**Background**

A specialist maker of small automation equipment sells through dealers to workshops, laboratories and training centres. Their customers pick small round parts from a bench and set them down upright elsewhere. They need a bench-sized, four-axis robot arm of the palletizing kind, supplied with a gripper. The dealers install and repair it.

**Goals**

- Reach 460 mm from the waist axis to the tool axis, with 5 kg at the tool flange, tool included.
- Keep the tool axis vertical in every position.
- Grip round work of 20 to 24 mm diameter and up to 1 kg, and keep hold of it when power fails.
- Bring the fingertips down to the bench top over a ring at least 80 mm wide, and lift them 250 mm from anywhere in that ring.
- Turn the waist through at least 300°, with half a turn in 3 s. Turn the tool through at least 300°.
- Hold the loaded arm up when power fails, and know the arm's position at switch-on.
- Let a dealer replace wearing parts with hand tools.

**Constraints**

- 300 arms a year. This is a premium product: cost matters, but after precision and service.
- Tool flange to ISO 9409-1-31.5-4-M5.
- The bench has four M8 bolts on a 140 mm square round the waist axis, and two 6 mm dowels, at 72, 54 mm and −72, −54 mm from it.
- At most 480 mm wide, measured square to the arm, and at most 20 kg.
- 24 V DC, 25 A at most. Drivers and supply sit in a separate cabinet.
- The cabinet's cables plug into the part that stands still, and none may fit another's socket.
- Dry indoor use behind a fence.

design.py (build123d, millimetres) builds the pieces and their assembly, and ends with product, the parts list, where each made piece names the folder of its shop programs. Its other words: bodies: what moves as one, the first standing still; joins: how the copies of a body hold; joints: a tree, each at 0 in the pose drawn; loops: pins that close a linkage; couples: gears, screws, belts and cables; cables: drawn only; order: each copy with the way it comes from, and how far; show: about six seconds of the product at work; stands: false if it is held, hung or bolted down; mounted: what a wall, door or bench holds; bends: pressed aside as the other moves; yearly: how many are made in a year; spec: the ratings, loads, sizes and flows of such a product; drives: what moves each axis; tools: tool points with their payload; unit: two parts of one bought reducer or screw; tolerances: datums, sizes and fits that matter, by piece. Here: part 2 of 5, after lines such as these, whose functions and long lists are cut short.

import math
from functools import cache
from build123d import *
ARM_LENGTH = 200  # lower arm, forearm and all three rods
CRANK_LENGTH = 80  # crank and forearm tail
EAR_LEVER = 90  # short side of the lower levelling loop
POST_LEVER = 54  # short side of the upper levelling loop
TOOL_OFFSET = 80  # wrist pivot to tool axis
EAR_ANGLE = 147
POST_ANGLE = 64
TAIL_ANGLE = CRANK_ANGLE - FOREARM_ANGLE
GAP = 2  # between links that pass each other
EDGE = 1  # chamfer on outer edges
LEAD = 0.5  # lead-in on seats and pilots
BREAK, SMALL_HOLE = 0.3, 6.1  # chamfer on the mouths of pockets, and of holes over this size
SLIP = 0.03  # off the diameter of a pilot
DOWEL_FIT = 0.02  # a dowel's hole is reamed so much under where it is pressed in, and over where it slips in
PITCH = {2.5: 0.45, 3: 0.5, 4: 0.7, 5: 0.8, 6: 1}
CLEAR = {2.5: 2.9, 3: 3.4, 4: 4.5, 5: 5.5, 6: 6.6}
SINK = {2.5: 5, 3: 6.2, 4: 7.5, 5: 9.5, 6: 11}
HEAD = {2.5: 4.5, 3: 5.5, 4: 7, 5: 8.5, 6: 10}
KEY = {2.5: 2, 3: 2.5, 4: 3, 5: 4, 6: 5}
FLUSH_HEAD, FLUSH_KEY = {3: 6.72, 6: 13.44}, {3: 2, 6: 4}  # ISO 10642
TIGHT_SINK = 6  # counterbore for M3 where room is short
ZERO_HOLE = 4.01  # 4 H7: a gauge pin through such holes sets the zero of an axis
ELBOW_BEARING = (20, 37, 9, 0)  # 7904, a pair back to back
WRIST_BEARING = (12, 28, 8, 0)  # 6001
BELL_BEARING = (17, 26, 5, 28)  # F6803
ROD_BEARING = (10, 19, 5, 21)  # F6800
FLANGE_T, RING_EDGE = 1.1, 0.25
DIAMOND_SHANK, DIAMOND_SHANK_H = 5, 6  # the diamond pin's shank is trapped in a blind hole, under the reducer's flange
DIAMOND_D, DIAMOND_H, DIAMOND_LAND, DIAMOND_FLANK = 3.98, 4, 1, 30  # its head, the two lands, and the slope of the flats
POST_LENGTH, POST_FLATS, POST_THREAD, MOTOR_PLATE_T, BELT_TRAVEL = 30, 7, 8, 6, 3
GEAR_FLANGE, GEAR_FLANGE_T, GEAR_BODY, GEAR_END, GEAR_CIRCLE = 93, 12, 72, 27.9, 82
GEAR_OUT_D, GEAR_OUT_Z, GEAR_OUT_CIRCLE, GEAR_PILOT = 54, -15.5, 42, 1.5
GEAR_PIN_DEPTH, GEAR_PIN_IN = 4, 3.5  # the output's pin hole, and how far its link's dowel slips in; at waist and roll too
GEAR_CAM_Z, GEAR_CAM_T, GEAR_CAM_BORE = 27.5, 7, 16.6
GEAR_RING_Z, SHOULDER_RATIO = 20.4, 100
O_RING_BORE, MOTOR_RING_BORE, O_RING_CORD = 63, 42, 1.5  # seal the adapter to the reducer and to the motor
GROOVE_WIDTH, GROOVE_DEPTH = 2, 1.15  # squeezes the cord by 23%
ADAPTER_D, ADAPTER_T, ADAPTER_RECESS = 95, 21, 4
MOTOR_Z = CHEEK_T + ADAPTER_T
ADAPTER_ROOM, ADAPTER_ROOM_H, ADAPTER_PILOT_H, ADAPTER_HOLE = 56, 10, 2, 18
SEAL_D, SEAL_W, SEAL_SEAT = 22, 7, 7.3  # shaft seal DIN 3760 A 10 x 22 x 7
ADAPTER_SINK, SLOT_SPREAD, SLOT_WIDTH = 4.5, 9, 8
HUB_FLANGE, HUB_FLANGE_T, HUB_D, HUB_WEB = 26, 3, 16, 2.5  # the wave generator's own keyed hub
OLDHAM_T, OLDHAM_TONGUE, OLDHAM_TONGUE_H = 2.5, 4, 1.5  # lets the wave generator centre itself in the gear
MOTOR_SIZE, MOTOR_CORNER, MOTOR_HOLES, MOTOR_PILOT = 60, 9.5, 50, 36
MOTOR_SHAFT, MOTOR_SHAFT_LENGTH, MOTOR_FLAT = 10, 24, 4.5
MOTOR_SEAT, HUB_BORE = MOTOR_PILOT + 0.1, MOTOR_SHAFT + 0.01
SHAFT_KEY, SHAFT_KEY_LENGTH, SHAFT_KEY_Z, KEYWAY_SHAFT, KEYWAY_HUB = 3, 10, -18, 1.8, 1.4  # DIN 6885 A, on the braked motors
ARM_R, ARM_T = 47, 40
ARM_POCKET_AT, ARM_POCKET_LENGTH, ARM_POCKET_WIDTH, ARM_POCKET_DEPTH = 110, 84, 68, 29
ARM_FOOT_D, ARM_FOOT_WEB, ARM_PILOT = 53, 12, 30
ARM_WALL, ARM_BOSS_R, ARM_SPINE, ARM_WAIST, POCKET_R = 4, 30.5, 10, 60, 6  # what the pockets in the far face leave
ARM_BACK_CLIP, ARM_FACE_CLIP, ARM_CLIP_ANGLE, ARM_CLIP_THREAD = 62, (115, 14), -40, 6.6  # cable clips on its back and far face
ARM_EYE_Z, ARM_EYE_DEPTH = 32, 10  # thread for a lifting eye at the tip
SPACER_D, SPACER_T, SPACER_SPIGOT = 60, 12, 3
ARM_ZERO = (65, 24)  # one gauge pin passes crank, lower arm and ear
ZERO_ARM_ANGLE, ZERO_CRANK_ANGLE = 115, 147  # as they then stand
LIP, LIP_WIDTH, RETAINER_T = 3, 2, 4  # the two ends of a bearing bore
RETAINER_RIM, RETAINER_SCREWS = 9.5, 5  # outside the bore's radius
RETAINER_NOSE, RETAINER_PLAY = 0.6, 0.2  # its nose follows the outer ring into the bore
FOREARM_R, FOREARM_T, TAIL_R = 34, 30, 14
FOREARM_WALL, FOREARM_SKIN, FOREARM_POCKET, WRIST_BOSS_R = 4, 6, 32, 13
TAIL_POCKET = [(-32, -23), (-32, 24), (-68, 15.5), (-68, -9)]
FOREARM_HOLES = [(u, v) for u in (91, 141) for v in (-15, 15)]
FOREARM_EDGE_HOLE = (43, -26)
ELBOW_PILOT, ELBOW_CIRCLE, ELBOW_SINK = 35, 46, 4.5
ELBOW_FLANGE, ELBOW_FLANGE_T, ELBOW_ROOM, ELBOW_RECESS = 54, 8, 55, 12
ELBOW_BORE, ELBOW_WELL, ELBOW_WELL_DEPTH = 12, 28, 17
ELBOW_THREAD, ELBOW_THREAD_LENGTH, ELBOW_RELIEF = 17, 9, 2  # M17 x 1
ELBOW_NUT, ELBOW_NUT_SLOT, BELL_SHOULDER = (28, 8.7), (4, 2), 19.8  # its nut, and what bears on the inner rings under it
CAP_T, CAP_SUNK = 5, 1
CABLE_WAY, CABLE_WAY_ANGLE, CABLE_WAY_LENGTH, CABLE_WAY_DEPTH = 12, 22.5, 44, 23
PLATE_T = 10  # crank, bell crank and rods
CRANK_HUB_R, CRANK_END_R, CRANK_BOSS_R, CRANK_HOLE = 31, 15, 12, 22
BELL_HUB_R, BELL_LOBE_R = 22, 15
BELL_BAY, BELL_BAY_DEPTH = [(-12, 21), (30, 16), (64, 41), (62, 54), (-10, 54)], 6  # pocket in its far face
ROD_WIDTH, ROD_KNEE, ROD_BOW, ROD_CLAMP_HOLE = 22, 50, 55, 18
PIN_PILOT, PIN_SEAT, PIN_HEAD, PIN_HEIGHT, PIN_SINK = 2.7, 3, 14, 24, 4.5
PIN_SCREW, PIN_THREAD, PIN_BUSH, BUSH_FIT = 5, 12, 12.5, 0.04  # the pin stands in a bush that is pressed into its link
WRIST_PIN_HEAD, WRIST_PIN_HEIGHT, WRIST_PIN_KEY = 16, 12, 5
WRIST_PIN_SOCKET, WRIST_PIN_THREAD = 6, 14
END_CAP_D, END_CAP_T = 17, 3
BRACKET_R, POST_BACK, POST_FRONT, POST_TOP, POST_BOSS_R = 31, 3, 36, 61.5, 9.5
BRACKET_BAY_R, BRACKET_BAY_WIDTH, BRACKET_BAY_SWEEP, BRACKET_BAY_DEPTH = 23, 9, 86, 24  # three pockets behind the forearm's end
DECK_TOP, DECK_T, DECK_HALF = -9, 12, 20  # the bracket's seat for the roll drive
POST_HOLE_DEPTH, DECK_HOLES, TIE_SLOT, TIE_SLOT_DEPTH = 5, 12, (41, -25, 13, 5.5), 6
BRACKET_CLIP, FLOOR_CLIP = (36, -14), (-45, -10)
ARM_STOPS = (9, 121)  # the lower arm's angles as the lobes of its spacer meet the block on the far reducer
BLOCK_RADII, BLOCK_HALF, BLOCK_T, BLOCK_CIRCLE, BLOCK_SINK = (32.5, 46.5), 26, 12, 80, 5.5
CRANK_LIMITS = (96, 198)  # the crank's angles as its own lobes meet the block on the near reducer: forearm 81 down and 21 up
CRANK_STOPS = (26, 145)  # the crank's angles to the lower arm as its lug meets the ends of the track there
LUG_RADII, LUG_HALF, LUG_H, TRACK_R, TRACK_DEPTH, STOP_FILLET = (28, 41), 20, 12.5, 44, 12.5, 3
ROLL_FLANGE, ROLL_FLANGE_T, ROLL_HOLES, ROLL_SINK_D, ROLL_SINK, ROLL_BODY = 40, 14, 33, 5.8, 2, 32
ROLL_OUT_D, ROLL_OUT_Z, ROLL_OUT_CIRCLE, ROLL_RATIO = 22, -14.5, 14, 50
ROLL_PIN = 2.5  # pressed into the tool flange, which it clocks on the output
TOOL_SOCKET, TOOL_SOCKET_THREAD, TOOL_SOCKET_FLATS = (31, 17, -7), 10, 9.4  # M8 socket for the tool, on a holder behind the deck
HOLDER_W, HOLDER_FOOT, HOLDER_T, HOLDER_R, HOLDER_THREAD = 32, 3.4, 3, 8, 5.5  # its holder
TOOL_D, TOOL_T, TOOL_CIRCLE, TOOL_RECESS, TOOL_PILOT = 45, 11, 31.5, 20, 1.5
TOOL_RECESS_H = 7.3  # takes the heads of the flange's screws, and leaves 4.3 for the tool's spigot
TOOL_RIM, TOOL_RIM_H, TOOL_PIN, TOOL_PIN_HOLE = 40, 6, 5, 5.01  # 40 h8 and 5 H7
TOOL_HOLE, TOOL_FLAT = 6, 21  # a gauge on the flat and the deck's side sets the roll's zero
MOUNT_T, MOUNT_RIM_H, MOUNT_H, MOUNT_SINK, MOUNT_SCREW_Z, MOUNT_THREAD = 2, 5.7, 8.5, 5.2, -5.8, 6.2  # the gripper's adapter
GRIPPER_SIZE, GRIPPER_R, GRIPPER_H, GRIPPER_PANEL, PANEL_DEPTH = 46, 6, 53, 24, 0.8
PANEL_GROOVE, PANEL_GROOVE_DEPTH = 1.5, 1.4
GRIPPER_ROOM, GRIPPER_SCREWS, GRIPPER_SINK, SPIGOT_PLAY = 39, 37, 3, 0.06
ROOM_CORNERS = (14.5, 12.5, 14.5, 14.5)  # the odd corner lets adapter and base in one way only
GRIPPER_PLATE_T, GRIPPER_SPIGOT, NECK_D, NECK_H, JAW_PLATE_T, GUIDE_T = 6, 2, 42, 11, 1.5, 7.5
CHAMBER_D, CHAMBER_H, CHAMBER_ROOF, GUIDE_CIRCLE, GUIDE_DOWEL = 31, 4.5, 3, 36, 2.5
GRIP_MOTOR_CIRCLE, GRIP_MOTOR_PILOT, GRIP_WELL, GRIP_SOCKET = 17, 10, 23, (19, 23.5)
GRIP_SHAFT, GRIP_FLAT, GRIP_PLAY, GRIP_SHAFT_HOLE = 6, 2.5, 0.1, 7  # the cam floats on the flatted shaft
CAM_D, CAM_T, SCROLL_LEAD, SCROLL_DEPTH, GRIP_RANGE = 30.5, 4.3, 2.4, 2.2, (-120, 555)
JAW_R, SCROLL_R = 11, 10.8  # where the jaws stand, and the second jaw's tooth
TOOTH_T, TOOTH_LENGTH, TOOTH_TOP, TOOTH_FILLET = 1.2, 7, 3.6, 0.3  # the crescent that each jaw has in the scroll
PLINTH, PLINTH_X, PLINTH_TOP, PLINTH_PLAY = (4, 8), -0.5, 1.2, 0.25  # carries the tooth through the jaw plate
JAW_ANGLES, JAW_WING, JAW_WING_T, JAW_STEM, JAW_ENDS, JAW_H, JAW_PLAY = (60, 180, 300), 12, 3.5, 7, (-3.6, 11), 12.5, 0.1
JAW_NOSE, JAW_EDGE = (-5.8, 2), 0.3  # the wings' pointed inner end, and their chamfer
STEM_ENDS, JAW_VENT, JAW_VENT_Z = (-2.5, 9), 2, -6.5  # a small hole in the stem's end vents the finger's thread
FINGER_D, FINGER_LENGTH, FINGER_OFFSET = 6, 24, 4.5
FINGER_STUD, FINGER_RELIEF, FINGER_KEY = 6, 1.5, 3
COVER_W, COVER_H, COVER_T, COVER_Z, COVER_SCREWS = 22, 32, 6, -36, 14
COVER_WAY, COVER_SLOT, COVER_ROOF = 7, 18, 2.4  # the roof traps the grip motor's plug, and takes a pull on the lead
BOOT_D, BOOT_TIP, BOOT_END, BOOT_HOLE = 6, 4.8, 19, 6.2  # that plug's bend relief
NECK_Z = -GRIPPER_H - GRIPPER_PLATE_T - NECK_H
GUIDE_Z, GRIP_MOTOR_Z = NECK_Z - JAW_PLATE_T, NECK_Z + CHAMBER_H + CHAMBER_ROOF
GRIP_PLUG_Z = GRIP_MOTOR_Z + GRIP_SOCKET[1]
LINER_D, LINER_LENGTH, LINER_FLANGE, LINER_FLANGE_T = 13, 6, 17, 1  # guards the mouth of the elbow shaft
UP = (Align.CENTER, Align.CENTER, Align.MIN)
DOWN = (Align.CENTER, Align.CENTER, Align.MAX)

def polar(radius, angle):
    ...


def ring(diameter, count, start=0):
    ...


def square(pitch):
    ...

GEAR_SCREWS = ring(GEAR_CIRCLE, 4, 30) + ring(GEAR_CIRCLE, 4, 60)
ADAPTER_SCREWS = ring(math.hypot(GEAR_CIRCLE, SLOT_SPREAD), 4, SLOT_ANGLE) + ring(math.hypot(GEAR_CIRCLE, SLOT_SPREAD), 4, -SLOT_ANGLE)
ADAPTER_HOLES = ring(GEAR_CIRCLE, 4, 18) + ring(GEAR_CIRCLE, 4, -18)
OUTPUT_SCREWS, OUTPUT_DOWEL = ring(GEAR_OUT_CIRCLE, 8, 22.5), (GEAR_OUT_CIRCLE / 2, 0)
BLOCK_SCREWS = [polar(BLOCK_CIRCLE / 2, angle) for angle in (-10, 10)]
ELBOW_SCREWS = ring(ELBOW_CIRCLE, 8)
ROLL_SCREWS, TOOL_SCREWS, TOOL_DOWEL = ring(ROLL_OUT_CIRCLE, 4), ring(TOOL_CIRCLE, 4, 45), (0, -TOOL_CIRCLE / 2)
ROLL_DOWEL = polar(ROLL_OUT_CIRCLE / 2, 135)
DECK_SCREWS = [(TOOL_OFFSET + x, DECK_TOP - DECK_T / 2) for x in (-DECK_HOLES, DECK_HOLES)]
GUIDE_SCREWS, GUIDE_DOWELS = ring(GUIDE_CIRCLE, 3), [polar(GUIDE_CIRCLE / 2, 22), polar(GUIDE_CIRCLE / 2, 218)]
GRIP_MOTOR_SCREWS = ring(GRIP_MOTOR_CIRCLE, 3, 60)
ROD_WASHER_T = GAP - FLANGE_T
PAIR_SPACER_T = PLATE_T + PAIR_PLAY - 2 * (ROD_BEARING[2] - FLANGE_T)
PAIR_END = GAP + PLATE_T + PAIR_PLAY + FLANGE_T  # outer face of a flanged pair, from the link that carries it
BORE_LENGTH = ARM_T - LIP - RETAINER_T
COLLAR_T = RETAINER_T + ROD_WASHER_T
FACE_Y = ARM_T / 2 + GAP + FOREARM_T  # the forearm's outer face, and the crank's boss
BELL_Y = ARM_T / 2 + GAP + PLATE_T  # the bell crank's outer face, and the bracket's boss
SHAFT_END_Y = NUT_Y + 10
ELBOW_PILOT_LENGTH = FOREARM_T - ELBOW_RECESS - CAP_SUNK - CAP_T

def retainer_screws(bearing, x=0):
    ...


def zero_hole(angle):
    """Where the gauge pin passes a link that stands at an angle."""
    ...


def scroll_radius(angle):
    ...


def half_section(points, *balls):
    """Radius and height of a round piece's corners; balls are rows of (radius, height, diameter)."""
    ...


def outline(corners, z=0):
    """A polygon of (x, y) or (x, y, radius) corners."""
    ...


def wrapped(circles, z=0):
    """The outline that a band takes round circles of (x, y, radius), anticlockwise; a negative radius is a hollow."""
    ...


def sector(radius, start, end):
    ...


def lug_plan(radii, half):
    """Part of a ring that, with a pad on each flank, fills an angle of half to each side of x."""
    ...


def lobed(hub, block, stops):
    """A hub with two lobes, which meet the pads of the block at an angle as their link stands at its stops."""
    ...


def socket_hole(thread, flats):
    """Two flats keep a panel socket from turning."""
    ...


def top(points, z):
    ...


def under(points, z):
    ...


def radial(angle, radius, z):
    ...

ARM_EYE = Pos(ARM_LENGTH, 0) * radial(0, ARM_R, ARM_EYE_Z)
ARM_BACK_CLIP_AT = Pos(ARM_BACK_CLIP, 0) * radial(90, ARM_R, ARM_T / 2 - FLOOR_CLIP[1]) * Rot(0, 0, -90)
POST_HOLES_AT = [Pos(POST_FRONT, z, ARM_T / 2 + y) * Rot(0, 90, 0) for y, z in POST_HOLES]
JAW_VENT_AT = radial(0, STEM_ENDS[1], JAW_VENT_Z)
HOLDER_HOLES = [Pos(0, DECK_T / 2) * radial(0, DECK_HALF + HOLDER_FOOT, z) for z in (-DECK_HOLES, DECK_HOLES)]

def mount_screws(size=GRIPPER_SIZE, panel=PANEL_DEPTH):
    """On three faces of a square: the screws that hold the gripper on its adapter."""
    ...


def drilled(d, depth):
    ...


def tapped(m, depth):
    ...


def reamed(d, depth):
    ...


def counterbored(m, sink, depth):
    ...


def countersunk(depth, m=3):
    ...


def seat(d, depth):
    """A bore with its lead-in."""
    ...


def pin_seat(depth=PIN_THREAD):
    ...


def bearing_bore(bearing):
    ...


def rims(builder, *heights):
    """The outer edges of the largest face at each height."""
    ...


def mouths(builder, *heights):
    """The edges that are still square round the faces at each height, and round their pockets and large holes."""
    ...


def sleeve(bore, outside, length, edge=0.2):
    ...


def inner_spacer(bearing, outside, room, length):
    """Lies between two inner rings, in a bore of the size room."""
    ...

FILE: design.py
def make_motor_adapter():
    with BuildPart() as adapter:
        Cylinder(ADAPTER_D / 2, ADAPTER_T, align=UP)
        chamfer(adapter.edges().filter_by(GeomType.CIRCLE), EDGE)
        with Locations(*under([(0, 0)], 0)):
            seat(GEAR_BODY, ADAPTER_RECESS)
            drilled(ADAPTER_ROOM, ADAPTER_ROOM_H)
        with Locations((0, 0, ADAPTER_T)):
            seat(MOTOR_PILOT, ADAPTER_PILOT_H)
        with Locations((0, 0, ADAPTER_T - ADAPTER_PILOT_H)):
            seat(SEAL_D, SEAL_SEAT)
        Hole(ADAPTER_HOLE / 2)
        with Locations(*top(GEAR_SCREWS, ADAPTER_T)):
            counterbored(4, ADAPTER_SINK, ADAPTER_T)
        with BuildSketch(Plane.XY.offset(ADAPTER_T)):
            with PolarLocations(GEAR_CIRCLE / 2, 4):
                SlotCenterToCenter(SLOT_SPREAD, SLOT_WIDTH, rotation=90)
        extrude(amount=-ADAPTER_SINK, mode=Mode.SUBTRACT)
        chamfer(mouths(adapter, ADAPTER_T), BREAK)
        with BuildSketch(Plane.XY.offset(ADAPTER_T)):
            Circle((MOTOR_RING_BORE + O_RING_CORD + GROOVE_WIDTH) / 2)
            Circle((MOTOR_RING_BORE + O_RING_CORD - GROOVE_WIDTH) / 2, mode=Mode.SUBTRACT)
        extrude(amount=-GROOVE_DEPTH, mode=Mode.SUBTRACT)
        with Locations(*ADAPTER_SCREWS):
            Hole(CLEAR[4] / 2)
        with Locations(*top(ADAPTER_HOLES, ADAPTER_T)):
            tapped(3, 4)
        with Locations(*top(square(MOTOR_HOLES), ADAPTER_T)):
            tapped(4, 11)
    return adapter.part


def make_stop_block():
    with BuildPart() as block:
        extrude(lug_plan(BLOCK_RADII, BLOCK_HALF), BLOCK_T)
        with Locations(*top(BLOCK_SCREWS, BLOCK_T)):
            counterbored(5, BLOCK_SINK, BLOCK_T)
    return block.part


# ---- Links: x along the link, z across the arm
def make_crank():
    with BuildPart() as crank:
        extrude(lobed(wrapped([(0, 0, CRANK_HUB_R), (CRANK_LENGTH, 0, CRANK_END_R)]), 0, CRANK_LIMITS), PLATE_T)
        chamfer(rims(crank, 0, PLATE_T), LEAD)
        with Locations((CRANK_LENGTH, 0, 0)):
            Cylinder(CRANK_BOSS_R, FOREARM_T, align=UP)
        chamfer(rims(crank, FOREARM_T), LEAD)
        with Locations((CRANK_LENGTH, 0, FOREARM_T)):
            pin_seat()
        with Locations((0, 0, PLATE_T)):
            seat(GEAR_OUT_D, GEAR_PILOT)
        Hole(CRANK_HOLE / 2)
        with Locations(*under(OUTPUT_SCREWS, 0)):
            counterbored(4, 4.2, PLATE_T)
        with Locations(OUTPUT_DOWEL):
            Hole((4 - DOWEL_FIT) / 2)
        with Locations(zero_hole(ZERO_CRANK_ANGLE)):
            Hole(ZERO_HOLE / 2)
        extrude(lug_plan(LUG_RADII, LUG_HALF), -LUG_H)
    return crank.part


def make_arm_spacer():
    with BuildSketch() as hub:
        Circle(SPACER_D / 2)
    with BuildPart() as spacer:
        extrude(lobed(hub.sketch, 180, ARM_STOPS), SPACER_T)
        Cylinder((ARM_PILOT - SLIP) / 2, SPACER_T + SPACER_SPIGOT, align=UP)
        chamfer(rims(spacer, SPACER_T + SPACER_SPIGOT), LEAD)
        with Locations(*under([(0, 0)], 0)):
            seat(GEAR_OUT_D, GEAR_PILOT)
        Hole(CRANK_HOLE / 2)
        with Locations(*OUTPUT_SCREWS):
            Hole(CLEAR[4] / 2)
        with Locations(OUTPUT_DOWEL):
            Hole((4 - DOWEL_FIT) / 2)
    return spacer.part


def make_lower_arm():
    with BuildPart() as arm:
        extrude(wrapped([(0, 0, ARM_R), (ARM_LENGTH, 0, ARM_R)]), ARM_T)
        with BuildSketch(Plane.XY.offset(ARM_T)):
            with Locations((ARM_POCKET_AT, 0)):
                SlotOverall(ARM_POCKET_LENGTH, ARM_POCKET_WIDTH)
        extrude(amount=-ARM_POCKET_DEPTH, mode=Mode.SUBTRACT)
        chamfer(arm.faces().sort_by(Axis.Z)[-1].edges() + rims(arm, 0), EDGE)
        with BuildSketch() as bays:
            add(wrapped([(0, 0, ARM_R - ARM_WALL), (ARM_LENGTH, 0, ARM_R - ARM_WALL)]))
            with Locations((0, 0), (ARM_LENGTH, 0)):
                Circle(ARM_BOSS_R, mode=Mode.SUBTRACT)
                Rectangle(ARM_WALL, 2 * ARM_R, mode=Mode.SUBTRACT)
            with Locations((ARM_POCKET_AT, 0)):
                SlotOverall(ARM_POCKET_LENGTH + 2 * ARM_WALL, ARM_POCKET_WIDTH + 2 * ARM_WALL, mode=Mode.SUBTRACT)
                Rectangle(ARM_WAIST, 2 * ARM_R, mode=Mode.SUBTRACT)
                Rectangle(2 * ARM_LENGTH, ARM_SPINE, mode=Mode.SUBTRACT)
            fillet(bays.vertices(), POCKET_R)
        extrude(amount=ARM_T - TRACK_DEPTH - ARM_WALL, mode=Mode.SUBTRACT)
        extrude([bay for bay in bays.faces() if bay.center().X > ARM_POCKET_AT or bay.center().Y < 0], ARM_T - ARM_WALL, mode=Mode.SUBTRACT)
        with BuildSketch(Plane.XY.offset(ARM_T)) as track:  # for the crank's lug
            add(sector(TRACK_R, CRANK_STOPS[0] - LUG_HALF, CRANK_STOPS[1] + LUG_HALF))
            fillet(track.vertices().sort_by_distance((0, 0, 0))[1:], STOP_FILLET)
        extrude(amount=-TRACK_DEPTH, mode=Mode.SUBTRACT)
        with Locations(ARM_ZERO):
            Hole(ZERO_HOLE / 2)
        with Locations((0, 0, ARM_T)):
            drilled(ARM_FOOT_D, ARM_T - ARM_FOOT_WEB)
        with Locations(*under([(0, 0)], 0)):
            seat(ARM_PILOT, ARM_T)
        with Locations(*OUTPUT_SCREWS):
            Hole(CLEAR[4] / 2)
        with Locations(OUTPUT_DOWEL):
            Hole((4 + DOWEL_FIT) / 2)
        with Locations(*under([(ARM_LENGTH, 0)], 0)):
            bearing_bore(ELBOW_BEARING)
        with Locations(*under([(ARM_LENGTH, 0)], RETAINER_T)):
            seat(ELBOW_BEARING[1], 1)
        with Locations(*under(retainer_screws(ELBOW_BEARING, ARM_LENGTH), RETAINER_T)):
            tapped(3, 7)
        with Locations(*under([ARM_FACE_CLIP], 0), ARM_BACK_CLIP_AT):
            tapped(4, ARM_CLIP_THREAD)
        with Locations(ARM_EYE):
            tapped(5, ARM_EYE_DEPTH)
        chamfer(mouths(arm, 0, ARM_T), BREAK)
    return arm.part


def make_forearm():
    tail, half, depth = polar(CRANK_LENGTH, TAIL_ANGLE), FOREARM_R - FOREARM_WALL, FOREARM_T - FOREARM_SKIN
    with BuildPart() as arm:
        extrude(wrapped([(*tail, TAIL_R), (0, 0, FOREARM_R), (ARM_LENGTH, 0, FOREARM_R), (0, 0, FOREARM_R)]), FOREARM_T)
        chamfer(rims(arm, 0, FOREARM_T), 1.5 * EDGE)
        with BuildSketch():  # pockets in the far face
            add(wrapped([(FOREARM_POCKET + POCKET_R, POCKET_R - half, POCKET_R), (ARM_LENGTH, 0, half),
                         (FOREARM_POCKET + POCKET_R, half - POCKET_R, POCKET_R)]))
            add(outline([(*corner, POCKET_R) for corner in TAIL_POCKET]))
            with Locations((ARM_LENGTH, 0)):
                Circle(WRIST_BOSS_R, mode=Mode.SUBTRACT)
        extrude(amount=depth, mode=Mode.SUBTRACT)
        with BuildSketch():  # way for the cables, from the shaft to the pocket
            with Locations(polar(CABLE_WAY_LENGTH / 2, CABLE_WAY_ANGLE)):
                SlotCenterToCenter(CABLE_WAY_LENGTH, CABLE_WAY, rotation=CABLE_WAY_ANGLE)
        extrude(amount=CABLE_WAY_DEPTH, mode=Mode.SUBTRACT)
        with Locations(*under([(0, 0)], 0)):
            drilled(ELBOW_ROOM, ELBOW_RECESS)
        with Locations((0, 0, FOREARM_T)):
            seat(ELBOW_PILOT, FOREARM_T)
        with Locations(*top(ELBOW_SCREWS, FOREARM_T)):
            counterbored(3, ELBOW_SINK, FOREARM_T)
        with Locations(*FOREARM_HOLES, FOREARM_EDGE_HOLE):  # threads for cable clips
            Hole(4 / 2)
        chamfer(mouths(arm, 0, FOREARM_T), BREAK)
        with Locations((*tail, FOREARM_T)):
            pin_seat()
        with Locations((ARM_LENGTH, 0, FOREARM_T)):
            seat(WRIST_BEARING[0], FOREARM_T)
    return arm.part


def make_elbow_shaft():
    """z runs toward the forearm's face from the middle of the lower arm."""
    big, small, thread, bore, well = ELBOW_BEARING[0] / 2, BELL_BEARING[0] / 2, ELBOW_THREAD / 2, ELBOW_BORE / 2, ELBOW_WELL / 2
    shoulder, step, run_out = ARM_T / 2 - LIP, RETAINER_T + LEAD - ARM_T / 2, ELBOW_THREAD_LENGTH - SHAFT_END_Y
    flange, pilot, root = ARM_T / 2 + GAP + ELBOW_RECESS, (ELBOW_PILOT - SLIP) / 2, thread - 0.7
    back, end, relief = flange - ELBOW_FLANGE_T, flange + ELBOW_PILOT_LENGTH, run_out + ELBOW_RELIEF
    with BuildPart() as shaft:
        revolve(half_section([(bore, -SHAFT_END_Y), (root, -SHAFT_END_Y), (thread, 0.7 - SHAFT_END_Y), (thread, run_out), (root, run_out),
                              (root, relief),
                              (small - 0.3, relief), (small, relief + 0.3), (small, step), (big - LEAD, step), (big, step + LEAD), (big, shoulder),
                              (12.5, shoulder), (12.5, back), (ELBOW_FLANGE / 2, back), (ELBOW_FLANGE / 2, flange), (pilot, flange),
                              (pilot, end - LEAD), (pilot - LEAD, end),
                              (well, end), (well, end - ELBOW_WELL_DEPTH), (bore + 2, end - ELBOW_WELL_DEPTH), (bore, end - ELBOW_WELL_DEPTH - 2)]),
                Axis.Z)
        with Locations(*under([(0, 0)], -SHAFT_END_Y)):
            drilled(LINER_D, LINER_LENGTH + LEAD)
        with Locations(*ELBOW_SCREWS):
            Hole(3 / 2)
        with Locations(Rot(0, 0, CABLE_WAY_ANGLE) * Pos(pilot, 0, flange + 1)):  # the cables' way out
            Box(pilot, CABLE_WAY, end, align=UP, mode=Mode.SUBTRACT)
    return shaft.part


def make_elbow_cap():
    with BuildPart() as cap:
        Cylinder((ELBOW_PILOT + 0.05) / 2, CAP_T, align=UP)
        chamfer(cap.edges().filter_by(GeomType.CIRCLE), LEAD)
    return cap.part


def retainer(bearing):
    """Only its nose bears, so it clamps the outer rings whatever their width. Its screws are drawn crosswise to 0.5 N m."""
    with BuildPart() as part:
        with Locations((0, 0, RETAINER_NOSE)):
            Cylinder(bearing[1] / 2 + RETAINER_RIM, RETAINER_T - RETAINER_NOSE, align=UP)
        chamfer(part.edges().filter_by(GeomType.CIRCLE), 0.3)
        Cylinder((bearing[1] - RETAINER_PLAY) / 2, RETAINER_NOSE, align=UP)
        Hole(bearing[1] / 2 - LIP_WIDTH)
        with Locations(*top(retainer_screws(bearing), RETAINER_T)):
            countersunk(RETAINER_T)
    return part.part


def make_elbow_retainer():
    return retainer(ELBOW_BEARING)


def make_wrist_retainer():
    return retainer(WRIST_BEARING)


def make_elbow_inner_spacer():
    return inner_spacer(ELBOW_BEARING, 24.5, ELBOW_BEARING[1] - 5, BORE_LENGTH - 2 * ELBOW_BEARING[2])


def make_elbow_outer_spacer():
    return sleeve(ELBOW_BEARING[1] - 5, ELBOW_BEARING[1] - 0.1, BORE_LENGTH - 2 * ELBOW_BEARING[2])


def make_elbow_collar():
    b, r = BELL_BEARING[0] / 2 + 0.05, BELL_SHOULDER / 2
    with BuildPart() as collar:
        revolve(half_section([(b, 0), (12.25, 0), (12.25, 3), (r, 3), (r, COLLAR_T), (b, COLLAR_T)]), Axis.Z)
    return collar.part


def make_bell_spacer():
    return inner_spacer(BELL_BEARING, BELL_SHOULDER, BELL_BEARING[1], PAIR_SPACER_T)


def make_bell_crank():
    lobes = [polar(EAR_LEVER, 180 - EAR_ANGLE), polar(POST_LEVER, 180 - POST_ANGLE)]
    with BuildPart() as crank:
        extrude(wrapped([(0, 0, BELL_HUB_R), *((*lobe, BELL_LOBE_R) for lobe in lobes)]), PLATE_T)
        chamfer(rims(crank, 0, PLATE_T), LEAD)
        for place in (Pos(0, 0, PLATE_T), Rot(180, 0, 0)):
            with Locations(place):
                drilled(BELL_BEARING[1], PLATE_T)
                Cone(BELL_BEARING[1] / 2, BELL_BEARING[1] / 2 + 0.3, 0.3, align=DOWN, mode=Mode.SUBTRACT)
        extrude(outline([(*corner, POCKET_R) for corner in BELL_BAY], PLATE_T), -BELL_BAY_DEPTH, mode=Mode.SUBTRACT)
        chamfer(mouths(crank, PLATE_T), BREAK)
        with Locations(*top(lobes, PLATE_T)):
            pin_seat(PLATE_T)
    return crank.part


def rod(path, clamps):
    """A bar of even width along a path, with a bearing bore at each end and threads for cable clamps."""
    with BuildPart() as part:
        with BuildSketch() as plan:
            for a, b in zip(path, path[1:]):
                SlotCenterPoint(((a[0] + b[0]) / 2, (a[1] + b[1]) / 2), b, ROD_WIDTH)
            for x, y in path[1:-1]:
                fillet(plan.vertices().sort_by_distance((x, y - ROD_WIDTH / 2, 0))[0], 8)
        extrude(amount=PLATE_T)
        chamfer(rims(part, 0, PLATE_T), LEAD)
        with Locations(*top([path[0], path[-1]], PLATE_T), *under([path[0], path[-1]], 0)):
            drilled(ROD_BEARING[1], PLATE_T)
            Cone(ROD_BEARING[1] / 2, ROD_BEARING[1] / 2 + 0.3, 0.3, align=DOWN, mode=Mode.SUBTRACT)
        with Locations(*clamps):
            Hole(3 / 2)
    return part.part


def make_drive_rod():
    knees = [(ROD_KNEE, ROD_BOW), (ARM_LENGTH - ROD_KNEE, ROD_BOW)]
    return rod([(0, 0), *knees, (ARM_LENGTH, 0)], knees)


def make_levelling_rod():
    return rod([(0, 0), (ARM_LENGTH, 0)], [(ROD_CLAMP_HOLE, 0)])


def make_rod_pin():
    r, b, head, sink = ROD_BEARING[0] / 2 - 0.005, CLEAR[PIN_SCREW] / 2, PIN_HEAD / 2, PIN_HEIGHT - PIN_SINK
    neck, well = PIN_BUSH / 2, SINK[PIN_SCREW] / 2
    with BuildPart() as pin:
        revolve(half_section([(b, -PIN_PILOT), (r - LEAD, -PIN_PILOT), (r, LEAD - PIN_PILOT), (r, PAIR_END), (neck, PAIR_END),
                              (neck, PAIR_END + LEAD), (head, PAIR_END + LEAD), (head, PIN_HEIGHT - LEAD), (head - LEAD, PIN_HEIGHT),
                              (well, PIN_HEIGHT), (well, sink), (b, sink)]), Axis.Z)
    return pin.part


def make_rod_washer():
    return sleeve(ROD_BEARING[0] + SLIP, PIN_BUSH + BUSH_FIT, PIN_SEAT + ROD_WASHER_T)


def make_rod_spacer():
    return inner_spacer(ROD_BEARING, PIN_BUSH, ROD_BEARING[1], PAIR_SPACER_T)

# ---- Wrist
def make_wrist_bracket():
    """x forward from the pivot, y up, z from the far face to the near one."""
    pin, deck_low, front, back = polar(POST_LEVER, POST_ANGLE), DECK_TOP - DECK_T, TOOL_OFFSET + DECK_HALF, TOOL_OFFSET - DECK_HALF
    circles = [(0, 0, BRACKET_R), (back - 14, 4 - BRACKET_R, 4), (back - 1, deck_low - 7.5, -7.5), (front - 1, deck_low + 1, 1),
               (front - 1, DECK_TOP - 1, 1), (back - 1, DECK_TOP + 7.5, -7.5),
               (POST_FRONT + 7.5, 5, -7.5), (POST_FRONT - 12, POST_TOP - 12, 12), (POST_BACK + 18, POST_TOP - 18, 18),
               (POST_BACK - 7.5, BRACKET_R + 7.5, -7.5)]
    with BuildPart() as bracket:
        extrude(wrapped(circles), ARM_T)
        chamfer(rims(bracket, 0, ARM_T), LEAD)
        with Locations((*pin, 0)):
            Cylinder(POST_BOSS_R, BELL_Y - ARM_T / 2, align=DOWN)
        chamfer(rims(bracket, ARM_T / 2 - BELL_Y), BREAK)
        with Locations(*under([pin], ARM_T / 2 - BELL_Y)):
            pin_seat()
        with Locations(*under([(0, 0)], 0)):
            bearing_bore(WRIST_BEARING)
        with Locations(*under([(0, 0)], RETAINER_T)):
            seat(WRIST_BEARING[1], 1)
        with Locations(*under(retainer_screws(WRIST_BEARING), RETAINER_T)):
            tapped(3, 7)
        with Locations(*under([BRACKET_CLIP], 0)):
            tapped(4, 7)
        with BuildSketch(Plane.XY.offset(ARM_T)):
            with Locations(TIE_SLOT[:2]):
                SlotOverall(*TIE_SLOT[2:])
        extrude(amount=-TIE_SLOT_DEPTH, mode=Mode.SUBTRACT)
        with BuildSketch(Plane.XY.offset(ARM_T)):
            for start in (0, 120, 240):
                with BuildLine(mode=Mode.PRIVATE) as path:
                    CenterArc((0, 0), BRACKET_BAY_R, start, BRACKET_BAY_SWEEP)
                SlotArc(path.edge(), BRACKET_BAY_WIDTH)
        extrude(amount=-BRACKET_BAY_DEPTH, mode=Mode.SUBTRACT)
        chamfer(mouths(bracket, 0, ARM_T), BREAK)
        with Locations(*top(DECK_SCREWS, ARM_T)):
            tapped(3, 4)
        with Locations(*under(DECK_SCREWS, 0)):  # for the socket holder
            tapped(3, HOLDER_THREAD)
        deck = Pos(TOOL_OFFSET, DECK_TOP, ARM_T / 2) * Rot(-90, 0, 0)
        with Locations(deck):
            seat(ROLL_BODY, DECK_T + 3)
        with Locations(*[deck * Pos(x, y) for x, y in square(ROLL_HOLES)]):
            drilled(3, DECK_T)
        with Locations(*POST_HOLES_AT):
            tapped(3, POST_HOLE_DEPTH)
    return bracket.part


def make_wrist_pin():
    """z runs toward the forearm's face from the middle of the bracket."""
    r, head, tip, crown = WRIST_BEARING[0] / 2 - 0.005, WRIST_PIN_HEAD / 2, RETAINER_T + LEAD - ARM_T / 2, FACE_Y + WRIST_PIN_HEIGHT
    with BuildPart() as pin:
        revolve(half_section([(0, tip), (r - LEAD, tip), (r, tip + LEAD), (r, FACE_Y), (head, FACE_Y), (head, crown - LEAD), (head - LEAD, crown),
                              (0, crown)]), Axis.Z)
        with Locations(*under([(0, 0)], tip)):
            tapped(6, WRIST_PIN_THREAD)
        with Locations((0, 0, crown)):  # key socket to hold it by
            drilled(WRIST_PIN_KEY, 1.5 * WRIST_PIN_SOCKET)
        with BuildSketch(Plane.XY.offset(crown)):
            RegularPolygon(WRIST_PIN_KEY / 2, 6, major_radius=False)
        extrude(amount=-WRIST_PIN_SOCKET, mode=Mode.SUBTRACT)
    return pin.part


def make_wrist_washer():
    return sleeve(WRIST_BEARING[0] + 0.1, 16.8, GAP + LIP)


def make_wrist_inner_spacer():
    return inner_spacer(WRIST_BEARING, 16.8, WRIST_BEARING[1] - 4, BORE_LENGTH - 2 * WRIST_BEARING[2])


def make_wrist_outer_spacer():
    return sleeve(WRIST_BEARING[1] - 4, WRIST_BEARING[1] - 0.1, BORE_LENGTH - 2 * WRIST_BEARING[2])


def make_end_cap():
    return sleeve(CLEAR[6], END_CAP_D, END_CAP_T)


def make_socket_holder():
    """x away from the roll's axis, y up from the deck's underside, z along the socket."""
    x, y, z = TOOL_SOCKET
    with BuildPart() as holder:
        with Locations((DECK_HALF, 0)):
            Box(HOLDER_FOOT, DECK_T, HOLDER_W, align=(Align.MIN, Align.MIN, Align.CENTER))
        extrude(wrapped([(DECK_HALF, 0, 0), (DECK_HALF + HOLDER_FOOT, 0, 0), (x, y, HOLDER_R), (DECK_HALF, DECK_T, 0)], z), HOLDER_T)
        extrude(Pos(x, y, z) * socket_hole(TOOL_SOCKET_THREAD, TOOL_SOCKET_FLATS), HOLDER_T, mode=Mode.SUBTRACT)
        with Locations(*HOLDER_HOLES):
            drilled(CLEAR[3], HOLDER_FOOT)
    return holder.part


def make_tool_flange():
    r, rim = TOOL_D / 2, (TOOL_RIM - SLIP) / 2
    with BuildPart() as flange:
        revolve(half_section([(0, 0), (rim - LEAD, 0), (rim, LEAD), (rim, TOOL_RIM_H), (r, TOOL_RIM_H), (r, TOOL_T - LEAD), (r - LEAD, TOOL_T),
                              (0, TOOL_T)]), Axis.Z)
        with Locations((0, TOOL_FLAT + r, 0)):
            Box(TOOL_D, TOOL_D, TOOL_T, align=UP, mode=Mode.SUBTRACT)
        with Locations((0, 0, TOOL_T)):
            seat(ROLL_OUT_D, TOOL_PILOT)
        with Locations(*under([(0, 0)], 0)):
            seat(TOOL_RECESS, TOOL_RECESS_H)
        Hole(TOOL_HOLE / 2)
        with Locations(*under(ROLL_SCREWS, TOOL_RECESS_H)):
            drilled(CLEAR[3], TOOL_T)
        with Locations(ROLL_DOWEL):
            Hole((ROLL_PIN - DOWEL_FIT) / 2)
        with Locations(*TOOL_SCREWS):
            Hole(5 / 2)
        with Locations(TOOL_DOWEL):
            Hole(TOOL_PIN_HOLE / 2)
    return flange.part


# ---- Gripper
def room_plan(z, play=0):
    return outline([(x, y, r - play / 2) for (x, y), r in zip(square(GRIPPER_ROOM - play), ROOM_CORNERS)], z)


def make_gripper_adapter():
    """Stays on the tool flange, centred on its rim; the closed gripper slips over its spigot."""
    with BuildPart() as adapter:
        with Locations((0, 0, -MOUNT_T)):
            Cylinder(TOOL_D / 2, MOUNT_T + MOUNT_RIM_H, align=UP)
        extrude(room_plan(-MOUNT_H, SPIGOT_PLAY), MOUNT_H - MOUNT_T)
        chamfer(rims(adapter, -MOUNT_H), 0.3)
        with Locations((0, 0, MOUNT_RIM_H)):
            seat(TOOL_RIM, MOUNT_RIM_H)
        Hole(TOOL_RECESS / 2)
        with Locations(*under(TOOL_SCREWS, -MOUNT_H)):
            counterbored(5, MOUNT_SINK, MOUNT_H)
        with Locations(TOOL_DOWEL):
            Hole((TOOL_PIN - DOWEL_FIT) / 2)
        with Locations(*mount_screws(GRIPPER_ROOM - SPIGOT_PLAY, 0)):
            tapped(3, MOUNT_THREAD)
    return adapter.part


def make_gripper_body():
    half = GRIPPER_SIZE / 2
    with BuildPart() as body:
        with BuildSketch(Plane.XY.offset(-GRIPPER_H)):
            RectangleRounded(GRIPPER_SIZE, GRIPPER_SIZE, GRIPPER_R)
            with Locations(*ring(GRIPPER_SIZE + 15 - 2 * PANEL_DEPTH, 2, 90)):  # shallow panels
                SlotCenterToCenter(GRIPPER_PANEL - 6, 15, mode=Mode.SUBTRACT)
            with GridLocations(GRIPPER_PANEL, GRIPPER_SIZE, 2, 2):  # a groove along each edge of the panels
                Rectangle(PANEL_GROOVE, 2 * PANEL_GROOVE_DEPTH, mode=Mode.SUBTRACT)
            add(room_plan(0), mode=Mode.SUBTRACT)
        extrude(amount=GRIPPER_H - MOUNT_T)
        with Locations(*mount_screws()):
            countersunk(6)
        with Locations(*under(square(GRIPPER_SCREWS), -GRIPPER_H)):
            tapped(3, 7)
        with BuildSketch(Plane.YZ.offset(half)):  # the plug's way in
            with Locations((0, GRIP_PLUG_Z)):
                SlotOverall(COVER_SLOT, COVER_WAY, rotation=90)
        extrude(amount=-6, mode=Mode.SUBTRACT)
        with Locations(*[Pos(half, y * COVER_SCREWS / 2, COVER_Z) * Rot(0, 90, 0) for y in (-1, 1)]):
            drilled(2.5, 6)
    return body.part


def make_gripper_base():
    plate_z = NECK_Z + NECK_H
    with BuildPart() as base:
        with BuildSketch(Plane.XY.offset(plate_z)):
            RectangleRounded(GRIPPER_SIZE, GRIPPER_SIZE, GRIPPER_R)
        extrude(amount=GRIPPER_PLATE_T)
        chamfer(rims(base, -GRIPPER_H), LEAD)
        extrude(room_plan(-GRIPPER_H, SPIGOT_PLAY), GRIPPER_SPIGOT)
        chamfer(rims(base, GRIPPER_SPIGOT - GRIPPER_H), 0.3)
        with Locations((0, 0, NECK_Z)):
            Cylinder(NECK_D / 2, NECK_H, align=UP)
        with Locations(*under([(0, 0)], NECK_Z)):
            drilled(CHAMBER_D, CHAMBER_H)
        with Locations((0, 0, GRIP_MOTOR_Z)):
            Cylinder(GRIP_WELL / 2, GRIPPER_H, align=UP, mode=Mode.SUBTRACT)
            drilled(GRIP_MOTOR_PILOT, 1.2)
            drilled(GRIP_SHAFT_HOLE, CHAMBER_ROOF)
        with Locations(*under(GRIP_MOTOR_SCREWS, NECK_Z + CHAMBER_H)):
            countersunk(CHAMBER_ROOF)
        with Locations(*under(square(GRIPPER_SCREWS), plate_z)):
            drilled(TIGHT_SINK, GRIPPER_SINK)
            drilled(CLEAR[3], GRIPPER_PLATE_T)
        with Locations(*under(GUIDE_SCREWS, NECK_Z)):
            tapped(2.5, 8)
        with Locations(*under(GUIDE_DOWELS, NECK_Z)):
            reamed(GUIDE_DOWEL - DOWEL_FIT, 4)
    return base.part


def make_jaw_plate():
    """The roof of the jaws' ways: it keeps them off the turning cam."""
    with BuildPart() as plate:
        with BuildSketch():
            Circle(NECK_D / 2)
            for angle in JAW_ANGLES:
                wide, shut = (scroll_radius(angle - turn) for turn in GRIP_RANGE)
                with PolarLocations((wide + shut) / 2 + PLINTH_X, 1, angle):
                    RectangleRounded(wide - shut + PLINTH[0] + 2 * PLINTH_PLAY, PLINTH[1] + 2 * PLINTH_PLAY, 0.8, mode=Mode.SUBTRACT)
        extrude(amount=JAW_PLATE_T)
        with Locations(*GUIDE_SCREWS, *GUIDE_DOWELS):
            Hole(CLEAR[2.5] / 2)
    return plate.part


def make_jaw_guide():
    with BuildPart() as guide:
        Cylinder(NECK_D / 2, GUIDE_T, align=DOWN)
        chamfer(rims(guide, -GUIDE_T), EDGE)
        with BuildSketch():
            with PolarLocations(NECK_D / 2, 3, JAW_ANGLES[0]):
                Rectangle(NECK_D, JAW_WING)
        extrude(amount=-JAW_WING_T, mode=Mode.SUBTRACT)
        with BuildSketch():
            with PolarLocations(NECK_D / 2, 3, JAW_ANGLES[0]):
                SlotCenterToCenter(26, JAW_STEM)
        extrude(amount=-GUIDE_T, mode=Mode.SUBTRACT)
        with Locations(*GUIDE_SCREWS):
            Hole(CLEAR[2.5] / 2)
        with Locations(*GUIDE_DOWELS):
            Hole((GUIDE_DOWEL + DOWEL_FIT) / 2)
    return guide.part


def cam_bore():
    with BuildSketch() as bore:
        Circle((GRIP_SHAFT + GRIP_PLAY) / 2)
        with Locations((GRIP_FLAT + GRIP_PLAY / 2, 0)):
            Rectangle(GRIP_SHAFT, GRIP_SHAFT, align=(Align.MIN, Align.CENTER), mode=Mode.SUBTRACT)
    return bore.sketch


def scroll_groove(arcs=16):
    first, last, half = JAW_ANGLES[0] - GRIP_RANGE[1], JAW_ANGLES[2] - GRIP_RANGE[0], (TOOTH_T + JAW_PLAY) / 2
    start, end = (angle + side * math.degrees(math.asin(TOOTH_LENGTH / 2 / scroll_radius(angle))) for angle, side in ((first, -1), (last, 1)))
    angles = [start + (end - start) * k / (2 * arcs) for k in range(2 * arcs + 1)]
    with BuildSketch() as groove:
        with BuildLine():
            for side in (-half, half):
                for k in range(0, 2 * arcs, 2):
                    ThreePointArc(*(polar(scroll_radius(angle) + side, angle) for angle in angles[k:k + 3]))
            for angle, sweep in ((start, -180), (end, 180)):
                CenterArc(polar(scroll_radius(angle), angle), half, angle, sweep)
        make_face()
    return groove.sketch


def make_grip_cam():
    with BuildPart() as cam:
        Cylinder(CAM_D / 2, CAM_T, align=UP)
        extrude(cam_bore(), CAM_T, mode=Mode.SUBTRACT)
        extrude(scroll_groove(), SCROLL_DEPTH, dir=(0, 0, 1), mode=Mode.SUBTRACT)
    return cam.part


def tooth_plan(angle):
    """A crescent: outside it is curved like the tightest turn of the scroll that it meets, inside like the widest."""
    wide, shut = (scroll_radius(angle - turn) for turn in GRIP_RANGE)
    lean = SCROLL_LEAD / (2 * math.pi)
    with BuildSketch() as plan:
        Rectangle(3 * TOOTH_T, TOOTH_LENGTH)
        with Locations((-shut, lean)):
            Circle(math.hypot(shut, lean) + TOOTH_T / 2, mode=Mode.INTERSECT)
        with Locations((-wide, lean)):
            Circle(math.hypot(wide, lean) - TOOTH_T / 2, mode=Mode.SUBTRACT)
        fillet(plan.vertices(), BREAK)
    return plan.sketch


def jaw(angle):
    """x outward; z = 0 is the guide's upper face. As in a chuck, each jaw's tooth stands a third of the scroll's lead further out."""
    (inner, outer), (nose, tip), wing, stem = JAW_ENDS, JAW_NOSE, (JAW_WING - JAW_PLAY) / 2, (JAW_STEM - JAW_PLAY) / 2
    (heel, end), low, high, tooth = STEM_ENDS, JAW_PLAY / 2 - JAW_WING_T, -JAW_PLAY / 2, scroll_radius(angle) - JAW_R
    with BuildPart() as part:
        extrude(outline([(nose, -tip, 1), (inner, -wing, 1), (outer, -wing, 4), (outer, wing, 4), (inner, wing, 1), (nose, tip, 1)], low), high - low)
        chamfer(rims(part, low, high), JAW_EDGE)
        extrude(outline([(heel, -stem, 3.4), (end, -stem, 1), (end, stem, 1), (heel, stem, 3.4)], -JAW_H), JAW_H + low)
        with BuildSketch(Plane.XY.offset(high)):
            with Locations((tooth + PLINTH_X, 0)):
                RectangleRounded(*PLINTH, LEAD)
        extrude(amount=PLINTH_TOP - high)
        extrude(Pos(tooth, 0, PLINTH_TOP) * tooth_plan(angle), TOOTH_TOP - PLINTH_TOP)
        fillet(part.faces().filter_by(Plane.XY).sort_by(Axis.Z)[-2].inner_wires()[0].edges(), TOOTH_FILLET)
        with Locations(*under([(FINGER_OFFSET, 0)], -JAW_H)):
            tapped(4, FINGER_STUD + 1.2)
        with Locations(JAW_VENT_AT):
            drilled(JAW_VENT, STEM_ENDS[1] - FINGER_OFFSET)
    return part.part


def make_jaw():
    return jaw(JAW_ANGLES[0])


def make_second_jaw():
    return jaw(JAW_ANGLES[1])


def make_third_jaw():
    return jaw(JAW_ANGLES[2])


def make_finger():
    r = FINGER_D / 2
    with BuildPart() as finger:
        revolve(half_section([(0, FINGER_STUD), (1.5, FINGER_STUD), (2, FINGER_STUD - LEAD), (2, FINGER_RELIEF), (1.5, FINGER_RELIEF), (1.5, 0),
                              (r, 0), (r, 0.3 - FINGER_LENGTH), (r - 0.3, -FINGER_LENGTH), (0, -FINGER_LENGTH)]), Axis.Z)
        with Locations(*under([(0, 0)], -FINGER_LENGTH)):  # key socket
            drilled(FINGER_KEY, FINGER_KEY + 2)
        with BuildSketch(Plane.XY.offset(-FINGER_LENGTH)):
            RegularPolygon(FINGER_KEY / 2, 6, major_radius=False)
        extrude(amount=FINGER_KEY, mode=Mode.SUBTRACT)
    return finger.part


def make_cable_cover():
    """x across, y up, z off the gripper's wall."""
    with BuildPart() as cover:
        with BuildSketch():
            RectangleRounded(COVER_W, COVER_H, 3)
        extrude(amount=COVER_T)
        chamfer(rims(cover, COVER_T), LEAD)
        with BuildSketch():
            with Locations((0, GRIP_PLUG_Z - COVER_Z)):
                SlotOverall(COVER_SLOT, COVER_WAY, rotation=90)
        extrude(amount=COVER_T - COVER_ROOF, mode=Mode.SUBTRACT)
        with Locations((0, GRIP_PLUG_Z - COVER_Z)):
            Hole(BOOT_HOLE / 2)
        with Locations(*top(ring(COVER_SCREWS, 2), COVER_T)):
            counterbored(2.5, 2.5, COVER_T)
    return cover.part


# ---- Bought: fasteners and ball bearings
@cache
def make_cap_screw(m, length):  # ISO 4762
    r, head = m / 2, HEAD[m] / 2
    with BuildPart() as screw:
        revolve(half_section([(0, -length), (r - 0.12 * m, -length), (r, 0.12 * m - length), (r, 0), (head, 0), (head, 0.9 * m), (head - 0.1 * m, m),
                              (0, m)]), Axis.Z)
        with BuildSketch(Plane.XY.offset(m)):
            RegularPolygon(KEY[m] / 2, 6, major_radius=False)
        extrude(amount=-0.55 * m, mode=Mode.SUBTRACT)
    return screw.part


@cache
def make_flush_screw(length, m=3):  # ISO 10642
    r, head = m / 2, FLUSH_HEAD[m] / 2
    with BuildPart() as screw:
        revolve(half_section([(0, -length), (0.8 * r, -length), (r, 0.2 * r - length), (r, r - head), (head, 0), (0, 0)]), Axis.Z)
        with BuildSketch():
            RegularPolygon(FLUSH_KEY[m] / 2, 6, major_radius=False)
        extrude(amount=-0.65 * FLUSH_KEY[m], mode=Mode.SUBTRACT)
    return screw.part


def make_post_screw():  # ISO 4017 M4 x 12
    with BuildPart() as screw:
        with BuildSketch():
            RegularPolygon(7 / 2, 6, major_radius=False)
        extrude(amount=2.8)
        revolve(half_section([(0, -12), (1.5, -12), (2, -11.5), (2, 0), (0, 0)]), Axis.Z)
    return screw.part


def make_motor_post():  # hexagon standoff M4
    undercut = 1.5 * PITCH[4]
    with BuildPart() as post:
        Cylinder(0.59 * POST_FLATS, POST_LENGTH, align=UP)
        chamfer(post.edges().filter_by(GeomType.CIRCLE), 0.08 * POST_FLATS)
        with BuildSketch():
            RegularPolygon(POST_FLATS / 2, 6, major_radius=False, rotation=30)
        extrude(amount=POST_LENGTH, mode=Mode.INTERSECT)
        with Locations((0, 0, POST_LENGTH)):
            drilled(4, POST_THREAD)
        Cylinder(2 - 0.65 * PITCH[4], undercut, align=DOWN)
        with Locations((0, 0, -undercut)):
            Cylinder(2, POST_THREAD - undercut, align=DOWN)
        chamfer(post.edges().group_by(Axis.Z)[0], 0.6 * PITCH[4])
    return post.part


def make_shaft_key():  # DIN 6885 A
    with BuildPart() as key:
        with BuildSketch():
            SlotOverall(SHAFT_KEY_LENGTH, SHAFT_KEY)
        extrude(amount=SHAFT_KEY)
    return key.part


@cache
def make_set_screw(m, length):  # ISO 4026
    with BuildPart() as screw:
        revolve(half_section([(0, -length), (0.38 * m, -length), (m / 2, 0.12 * m - length), (m / 2, 0), (0, 0)]), Axis.Z)
        with BuildSketch():
            RegularPolygon(m / 4, 6, major_radius=False)
        extrude(amount=-0.39 * length, mode=Mode.SUBTRACT)
    return screw.part


@cache
def make_dowel(d, length):  # ISO 2338
    with BuildPart() as pin:
        Cylinder(d / 2, length, align=UP)
        chamfer(pin.edges().filter_by(GeomType.CIRCLE), d / 10)
    return pin.part


def make_diamond_pin():
    """Its head bears on two lands along x, and leaves play along y: it clocks a piece that a pilot centres."""
    r, land, slope = DIAMOND_D / 2, DIAMOND_LAND / 2, math.tan(math.radians(DIAMOND_FLANK))
    ridge = land + slope * math.sqrt(r ** 2 - land ** 2)
    with BuildPart() as pin:
        Cylinder(r, DIAMOND_H, align=UP)
        chamfer(rims(pin, DIAMOND_H), LEAD)
        extrude(outline([(ridge / slope, 0), (0, ridge), (-ridge / slope, 0), (0, -ridge)]), DIAMOND_H, mode=Mode.INTERSECT)
        Cylinder(DIAMOND_SHANK / 2, DIAMOND_SHANK_H, align=DOWN)
        chamfer(rims(pin, -DIAMOND_SHANK_H), BREAK)
    return pin.part


def make_spring_washer(bore, outside, thickness):  # pressed flat
    with BuildPart() as washer:
        Cylinder(outside / 2, thickness, align=UP)
        Hole(bore / 2)
        with Locations(Pos(outside / 2, 0, thickness / 2) * Rot(30, 0, 0)):
            Box(outside / 2, 0.5, 4 * thickness, mode=Mode.SUBTRACT)
    return washer.part


def hexagon_nut(thread, flats, height):
    with BuildPart() as nut:
        with BuildSketch():
            RegularPolygon(flats / 2, 6, major_radius=False)
        extrude(amount=height)
        revolve(half_section([(thread / 2, 0), (flats / 2, 0), (0.6 * flats, height / 4), (0.6 * flats, 0.75 * height), (flats / 2, height),
                              (thread / 2, height)]), Axis.Z, mode=Mode.INTERSECT)
    return nut.part


def make_elbow_nut():  # slotted shaft nut GUK 17 x 1
    (outside, height), (width, depth), b = ELBOW_NUT, ELBOW_NUT_SLOT, ELBOW_THREAD / 2
    r, crown = outside / 2, outside / 2 - depth - LEAD
    with BuildPart() as nut:
        revolve(half_section([(b, 0), (r - EDGE, 0), (r, EDGE), (r, 0.7 * height), (crown, 0.7 * height), (crown, height), (b, height)]), Axis.Z)
        with PolarLocations(r, 4):
            Box(2 * depth, width, height, align=UP, mode=Mode.SUBTRACT)
    return nut.part


@cache
def make_inner_ring(bearing):
    bore, outside, width, _ = bearing
    with BuildPart() as race:
        Cylinder(bore / 2 + 0.16 * (outside - bore), width, align=UP)
        Hole(bore / 2)
        chamfer(race.edges().filter_by(GeomType.CIRCLE).sort_by(SortBy.RADIUS)[:2], RING_EDGE)
        with Locations((0, 0, width / 2)):
            Torus((bore + outside) / 4, 0.13 * (outside - bore) + 0.04, mode=Mode.SUBTRACT)
    return race.part


@cache
def make_outer_ring(bearing):
    """A flange lies at z = 0; the seals and the row of balls are drawn in one with the ring"""
    bore, outside, width, flange = bearing
    r, land, lip = outside / 2, outside / 2 - 0.16 * (outside - bore), bore / 2 + 0.16 * (outside - bore) + 0.1
    rim = [(flange / 2, 0), (flange / 2, FLANGE_T), (r, FLANGE_T)] if flange else [(r - RING_EDGE, 0), (r, RING_EDGE)]
    seal = [(land, 0.7), (lip, 0.7), (lip, 0.3), (land, 0.3), (land, 0)]
    with BuildPart() as race:
        revolve(half_section([*rim, (r, width - RING_EDGE), (r - RING_EDGE, width), *((x, width - z) for x, z in seal[::-1]), *seal],
                             ((bore + outside) / 4, width / 2, 0.26 * (outside - bore))), Axis.Z)
    return race.part


def make_o_ring(bore):
    with BuildPart() as seal:
        Torus((bore + O_RING_CORD) / 2, O_RING_CORD / 2)
    return seal.part


def make_shaft_seal():  # z = 0 is its back, and its lip faces the grease
    r, outside = MOTOR_SHAFT / 2, SEAL_D / 2 + 0.1
    with BuildPart() as seal:
        revolve(half_section([(r + 1.5, 0), (outside, 0), (outside, SEAL_W - 0.7), (outside - LEAD, SEAL_W), (outside - 1.7, SEAL_W),
                              (outside - 1.7, 2), (r + 2.1, 2), (r + 2.1, 6.6), (r + 1.6, 6.6), (r - 0.1, 5), (r + 1.4, 2)],
                             (r + 2.4, 4.6, 1)), Axis.Z)
    return seal.part


# ---- Bought: strain wave reducers
# Their fine teeth are drawn as smooth faces, and their rows of rollers as rings
def vee(r, z, h, way):
    """The three corners of a raceway for crossed rollers on radius r, from below; way is +1 outside the rollers."""
    return [(r + way * 0.3, z - h + 0.3), (r + way * h, z), (r + way * 0.3, z + h - 0.3)]


def rollers(r, z, h):
    with BuildPart() as row:
        revolve(half_section([(r - h + 0.06, z), (r + 0.03, z - h + 0.03), (r + h, z), (r + 0.03, z + h - 0.03)]), Axis.Z)
    return row.part


def lip_seal(bore, outside, z):
    with BuildPart() as seal:
        revolve(half_section([(bore / 2, z), (outside / 2, z), (outside / 2, z + 2), (outside / 2 - 1, z + 2), (outside / 2 - 1, z + 0.8),
                              (bore / 2 + 1, z + 0.8), (bore / 2 + 1, z + 1.6), (bore / 2, z + 1.6)]), Axis.Z)
    return seal.part


def cup(bore, boss, r, floor, rim, wall):
    """A flexspline that stands on its boss at floor and is open at rim."""
    way = math.copysign(1, rim - floor)
    points = [(bore, 0), (boss, 0), (boss, 1), (r - 1.5, 1), (r, 2.5), (r, abs(rim - floor)), (r - wall, abs(rim - floor)),
              (r - wall, 2.5 + wall / 2), (r - 1.5 - wall / 2, 1 + wall), (boss, 1 + wall), (boss, 3), (bore, 3)]
    with BuildPart() as spline:
        revolve(half_section([(x, floor + way * z) for x, z in points]), Axis.Z)
    return spline.part


def make_gear_housing():
    r, body, z = GEAR_FLANGE / 2, GEAR_BODY / 2 - 0.01, -GEAR_FLANGE_T
    with BuildPart() as housing:
        revolve(half_section([(31.5, z), (r - EDGE, z), (r, z + EDGE), (r, -LEAD), (r - LEAD, 0), (body, 0), (body, GEAR_RING_Z), (27, GEAR_RING_Z),
                              (27, -1), (30.3, -1), *vee(30, -6, 3, 1)[::-1], (30.3, z + 2), (31.5, z + 2)]), Axis.Z)
        with Locations(*GEAR_SCREWS):
            Hole(4 / 2)
        with Locations(*under(BLOCK_SCREWS, z)):
            drilled(5, GEAR_FLANGE_T)
        with Locations(*[radial(angle, r, z / 2) for angle in range(0, 360, 15) if angle % 90 not in (30, 60)]):  # sunk plugs round the rim
            drilled(5, 2)
    return housing.part


def make_circular_spline():
    body, groove = GEAR_BODY / 2 - 0.01, (O_RING_BORE + O_RING_CORD) / 2
    with BuildPart() as spline:
        revolve(half_section([(25.4, GEAR_RING_Z), (body, GEAR_RING_Z), (body, GEAR_END - LEAD), (body - LEAD, GEAR_END), (groove + 1, GEAR_END),
                              (groove + 1, GEAR_END - 1.05),
                              (groove - 1, GEAR_END - 1.05), (groove - 1, GEAR_END), (25.4, GEAR_END)]), Axis.Z)
    return spline.part


def make_gear_output():
    r = GEAR_OUT_D / 2 - 0.01
    with BuildPart() as output:
        revolve(half_section([(0, GEAR_OUT_Z), (r - LEAD, GEAR_OUT_Z), (r, GEAR_OUT_Z + LEAD), (r, -9.6), (29.7, -9.6), *vee(30, -6, 3, -1),
                              (29.7, -2), (0, -2)]), Axis.Z)
        with Locations(*under(OUTPUT_SCREWS, GEAR_OUT_Z)):
            drilled(4, 9.5)
        with Locations(*under([OUTPUT_DOWEL], GEAR_OUT_Z)):
            drilled(4 + DOWEL_FIT, GEAR_PIN_DEPTH)
    return output.part


def make_gear_rollers():
    return rollers(30, -6, 3)


def make_gear_seal():
    return lip_seal(GEAR_OUT_D, 63, -GEAR_FLANGE_T)


def make_flexspline():
    return cup(8, 16, 25.3, -2, GEAR_CAM_Z, 0.7)


def cam_rim(r, low, high):
    """The outer corners of a wave generator, from below: its thin ball bearing has a gap on each side of the balls."""
    middle = (low + high) / 2
    return [(r - 4.2, low), (r - 4.2, middle - 0.5), (r - 1.2, middle - 0.5), (r - 1.2, low), (r, low), (r, high), (r - 1.2, high),
            (r - 1.2, middle + 0.5), (r - 4.2, middle + 0.5), (r - 4.2, high)]


def make_wave_generator():
    bore, low = GEAR_CAM_BORE / 2, GEAR_CAM_Z - GEAR_CAM_T
    with BuildPart() as cam:
        revolve(half_section([(bore, low), *cam_rim(24.55, low, GEAR_CAM_Z), (bore, GEAR_CAM_Z)], (21.85, low + 3.5, 3.8)), Axis.Z)
        with Locations((0, 0, GEAR_CAM_Z)):
            Box(HUB_FLANGE + 1, OLDHAM_TONGUE, OLDHAM_TONGUE_H, align=DOWN, mode=Mode.SUBTRACT)
    return cam.part


def make_oldham_ring():
    with BuildPart() as slider:
        with Locations((0, 0, GEAR_CAM_Z)):
            Box(HUB_FLANGE, HUB_FLANGE, OLDHAM_T, align=UP)
            Box(HUB_FLANGE, OLDHAM_TONGUE, OLDHAM_TONGUE_H, align=DOWN)
        with Locations((0, 0, GEAR_CAM_Z + OLDHAM_T)):
            Box(OLDHAM_TONGUE, HUB_FLANGE, OLDHAM_TONGUE_H, align=UP)
        Cylinder(HUB_FLANGE / 2 - LEAD, MOTOR_Z, align=UP, mode=Mode.INTERSECT)
        Cylinder(GEAR_CAM_BORE / 2, MOTOR_Z, align=UP, mode=Mode.SUBTRACT)
    return slider.part


def make_input_hub():
    """Its web is screwed to the end of the motor's shaft; its flange and a collar keep the wave generator at its depth."""
    r, b, tip, flange, collar = HUB_D / 2, HUB_BORE / 2, MOTOR_Z - MOTOR_SHAFT_LENGTH, GEAR_CAM_Z + OLDHAM_T, GEAR_CAM_Z - GEAR_CAM_T
    with BuildPart() as hub:
        with Locations((0, 0, flange)):
            Cylinder(HUB_FLANGE / 2, HUB_FLANGE_T, align=UP)
            Box(OLDHAM_TONGUE, HUB_FLANGE + 1, OLDHAM_TONGUE_H, align=UP, mode=Mode.SUBTRACT)
        revolve(half_section([(CLEAR[4] / 2, tip - HUB_WEB), (r + 2, tip - HUB_WEB), (r + 2, collar), (r, collar), (r, flange + HUB_FLANGE_T),
                              (CLEAR[4] / 2, flange + HUB_FLANGE_T)]), Axis.Z)
        with BuildSketch(Plane.XY.offset(tip)):
            Circle(b)
            Rectangle(MOTOR_SHAFT / 2 + KEYWAY_HUB, SHAFT_KEY, align=(Align.MIN, Align.CENTER))
        extrude(amount=MOTOR_SHAFT_LENGTH, mode=Mode.SUBTRACT)
    return hub.part
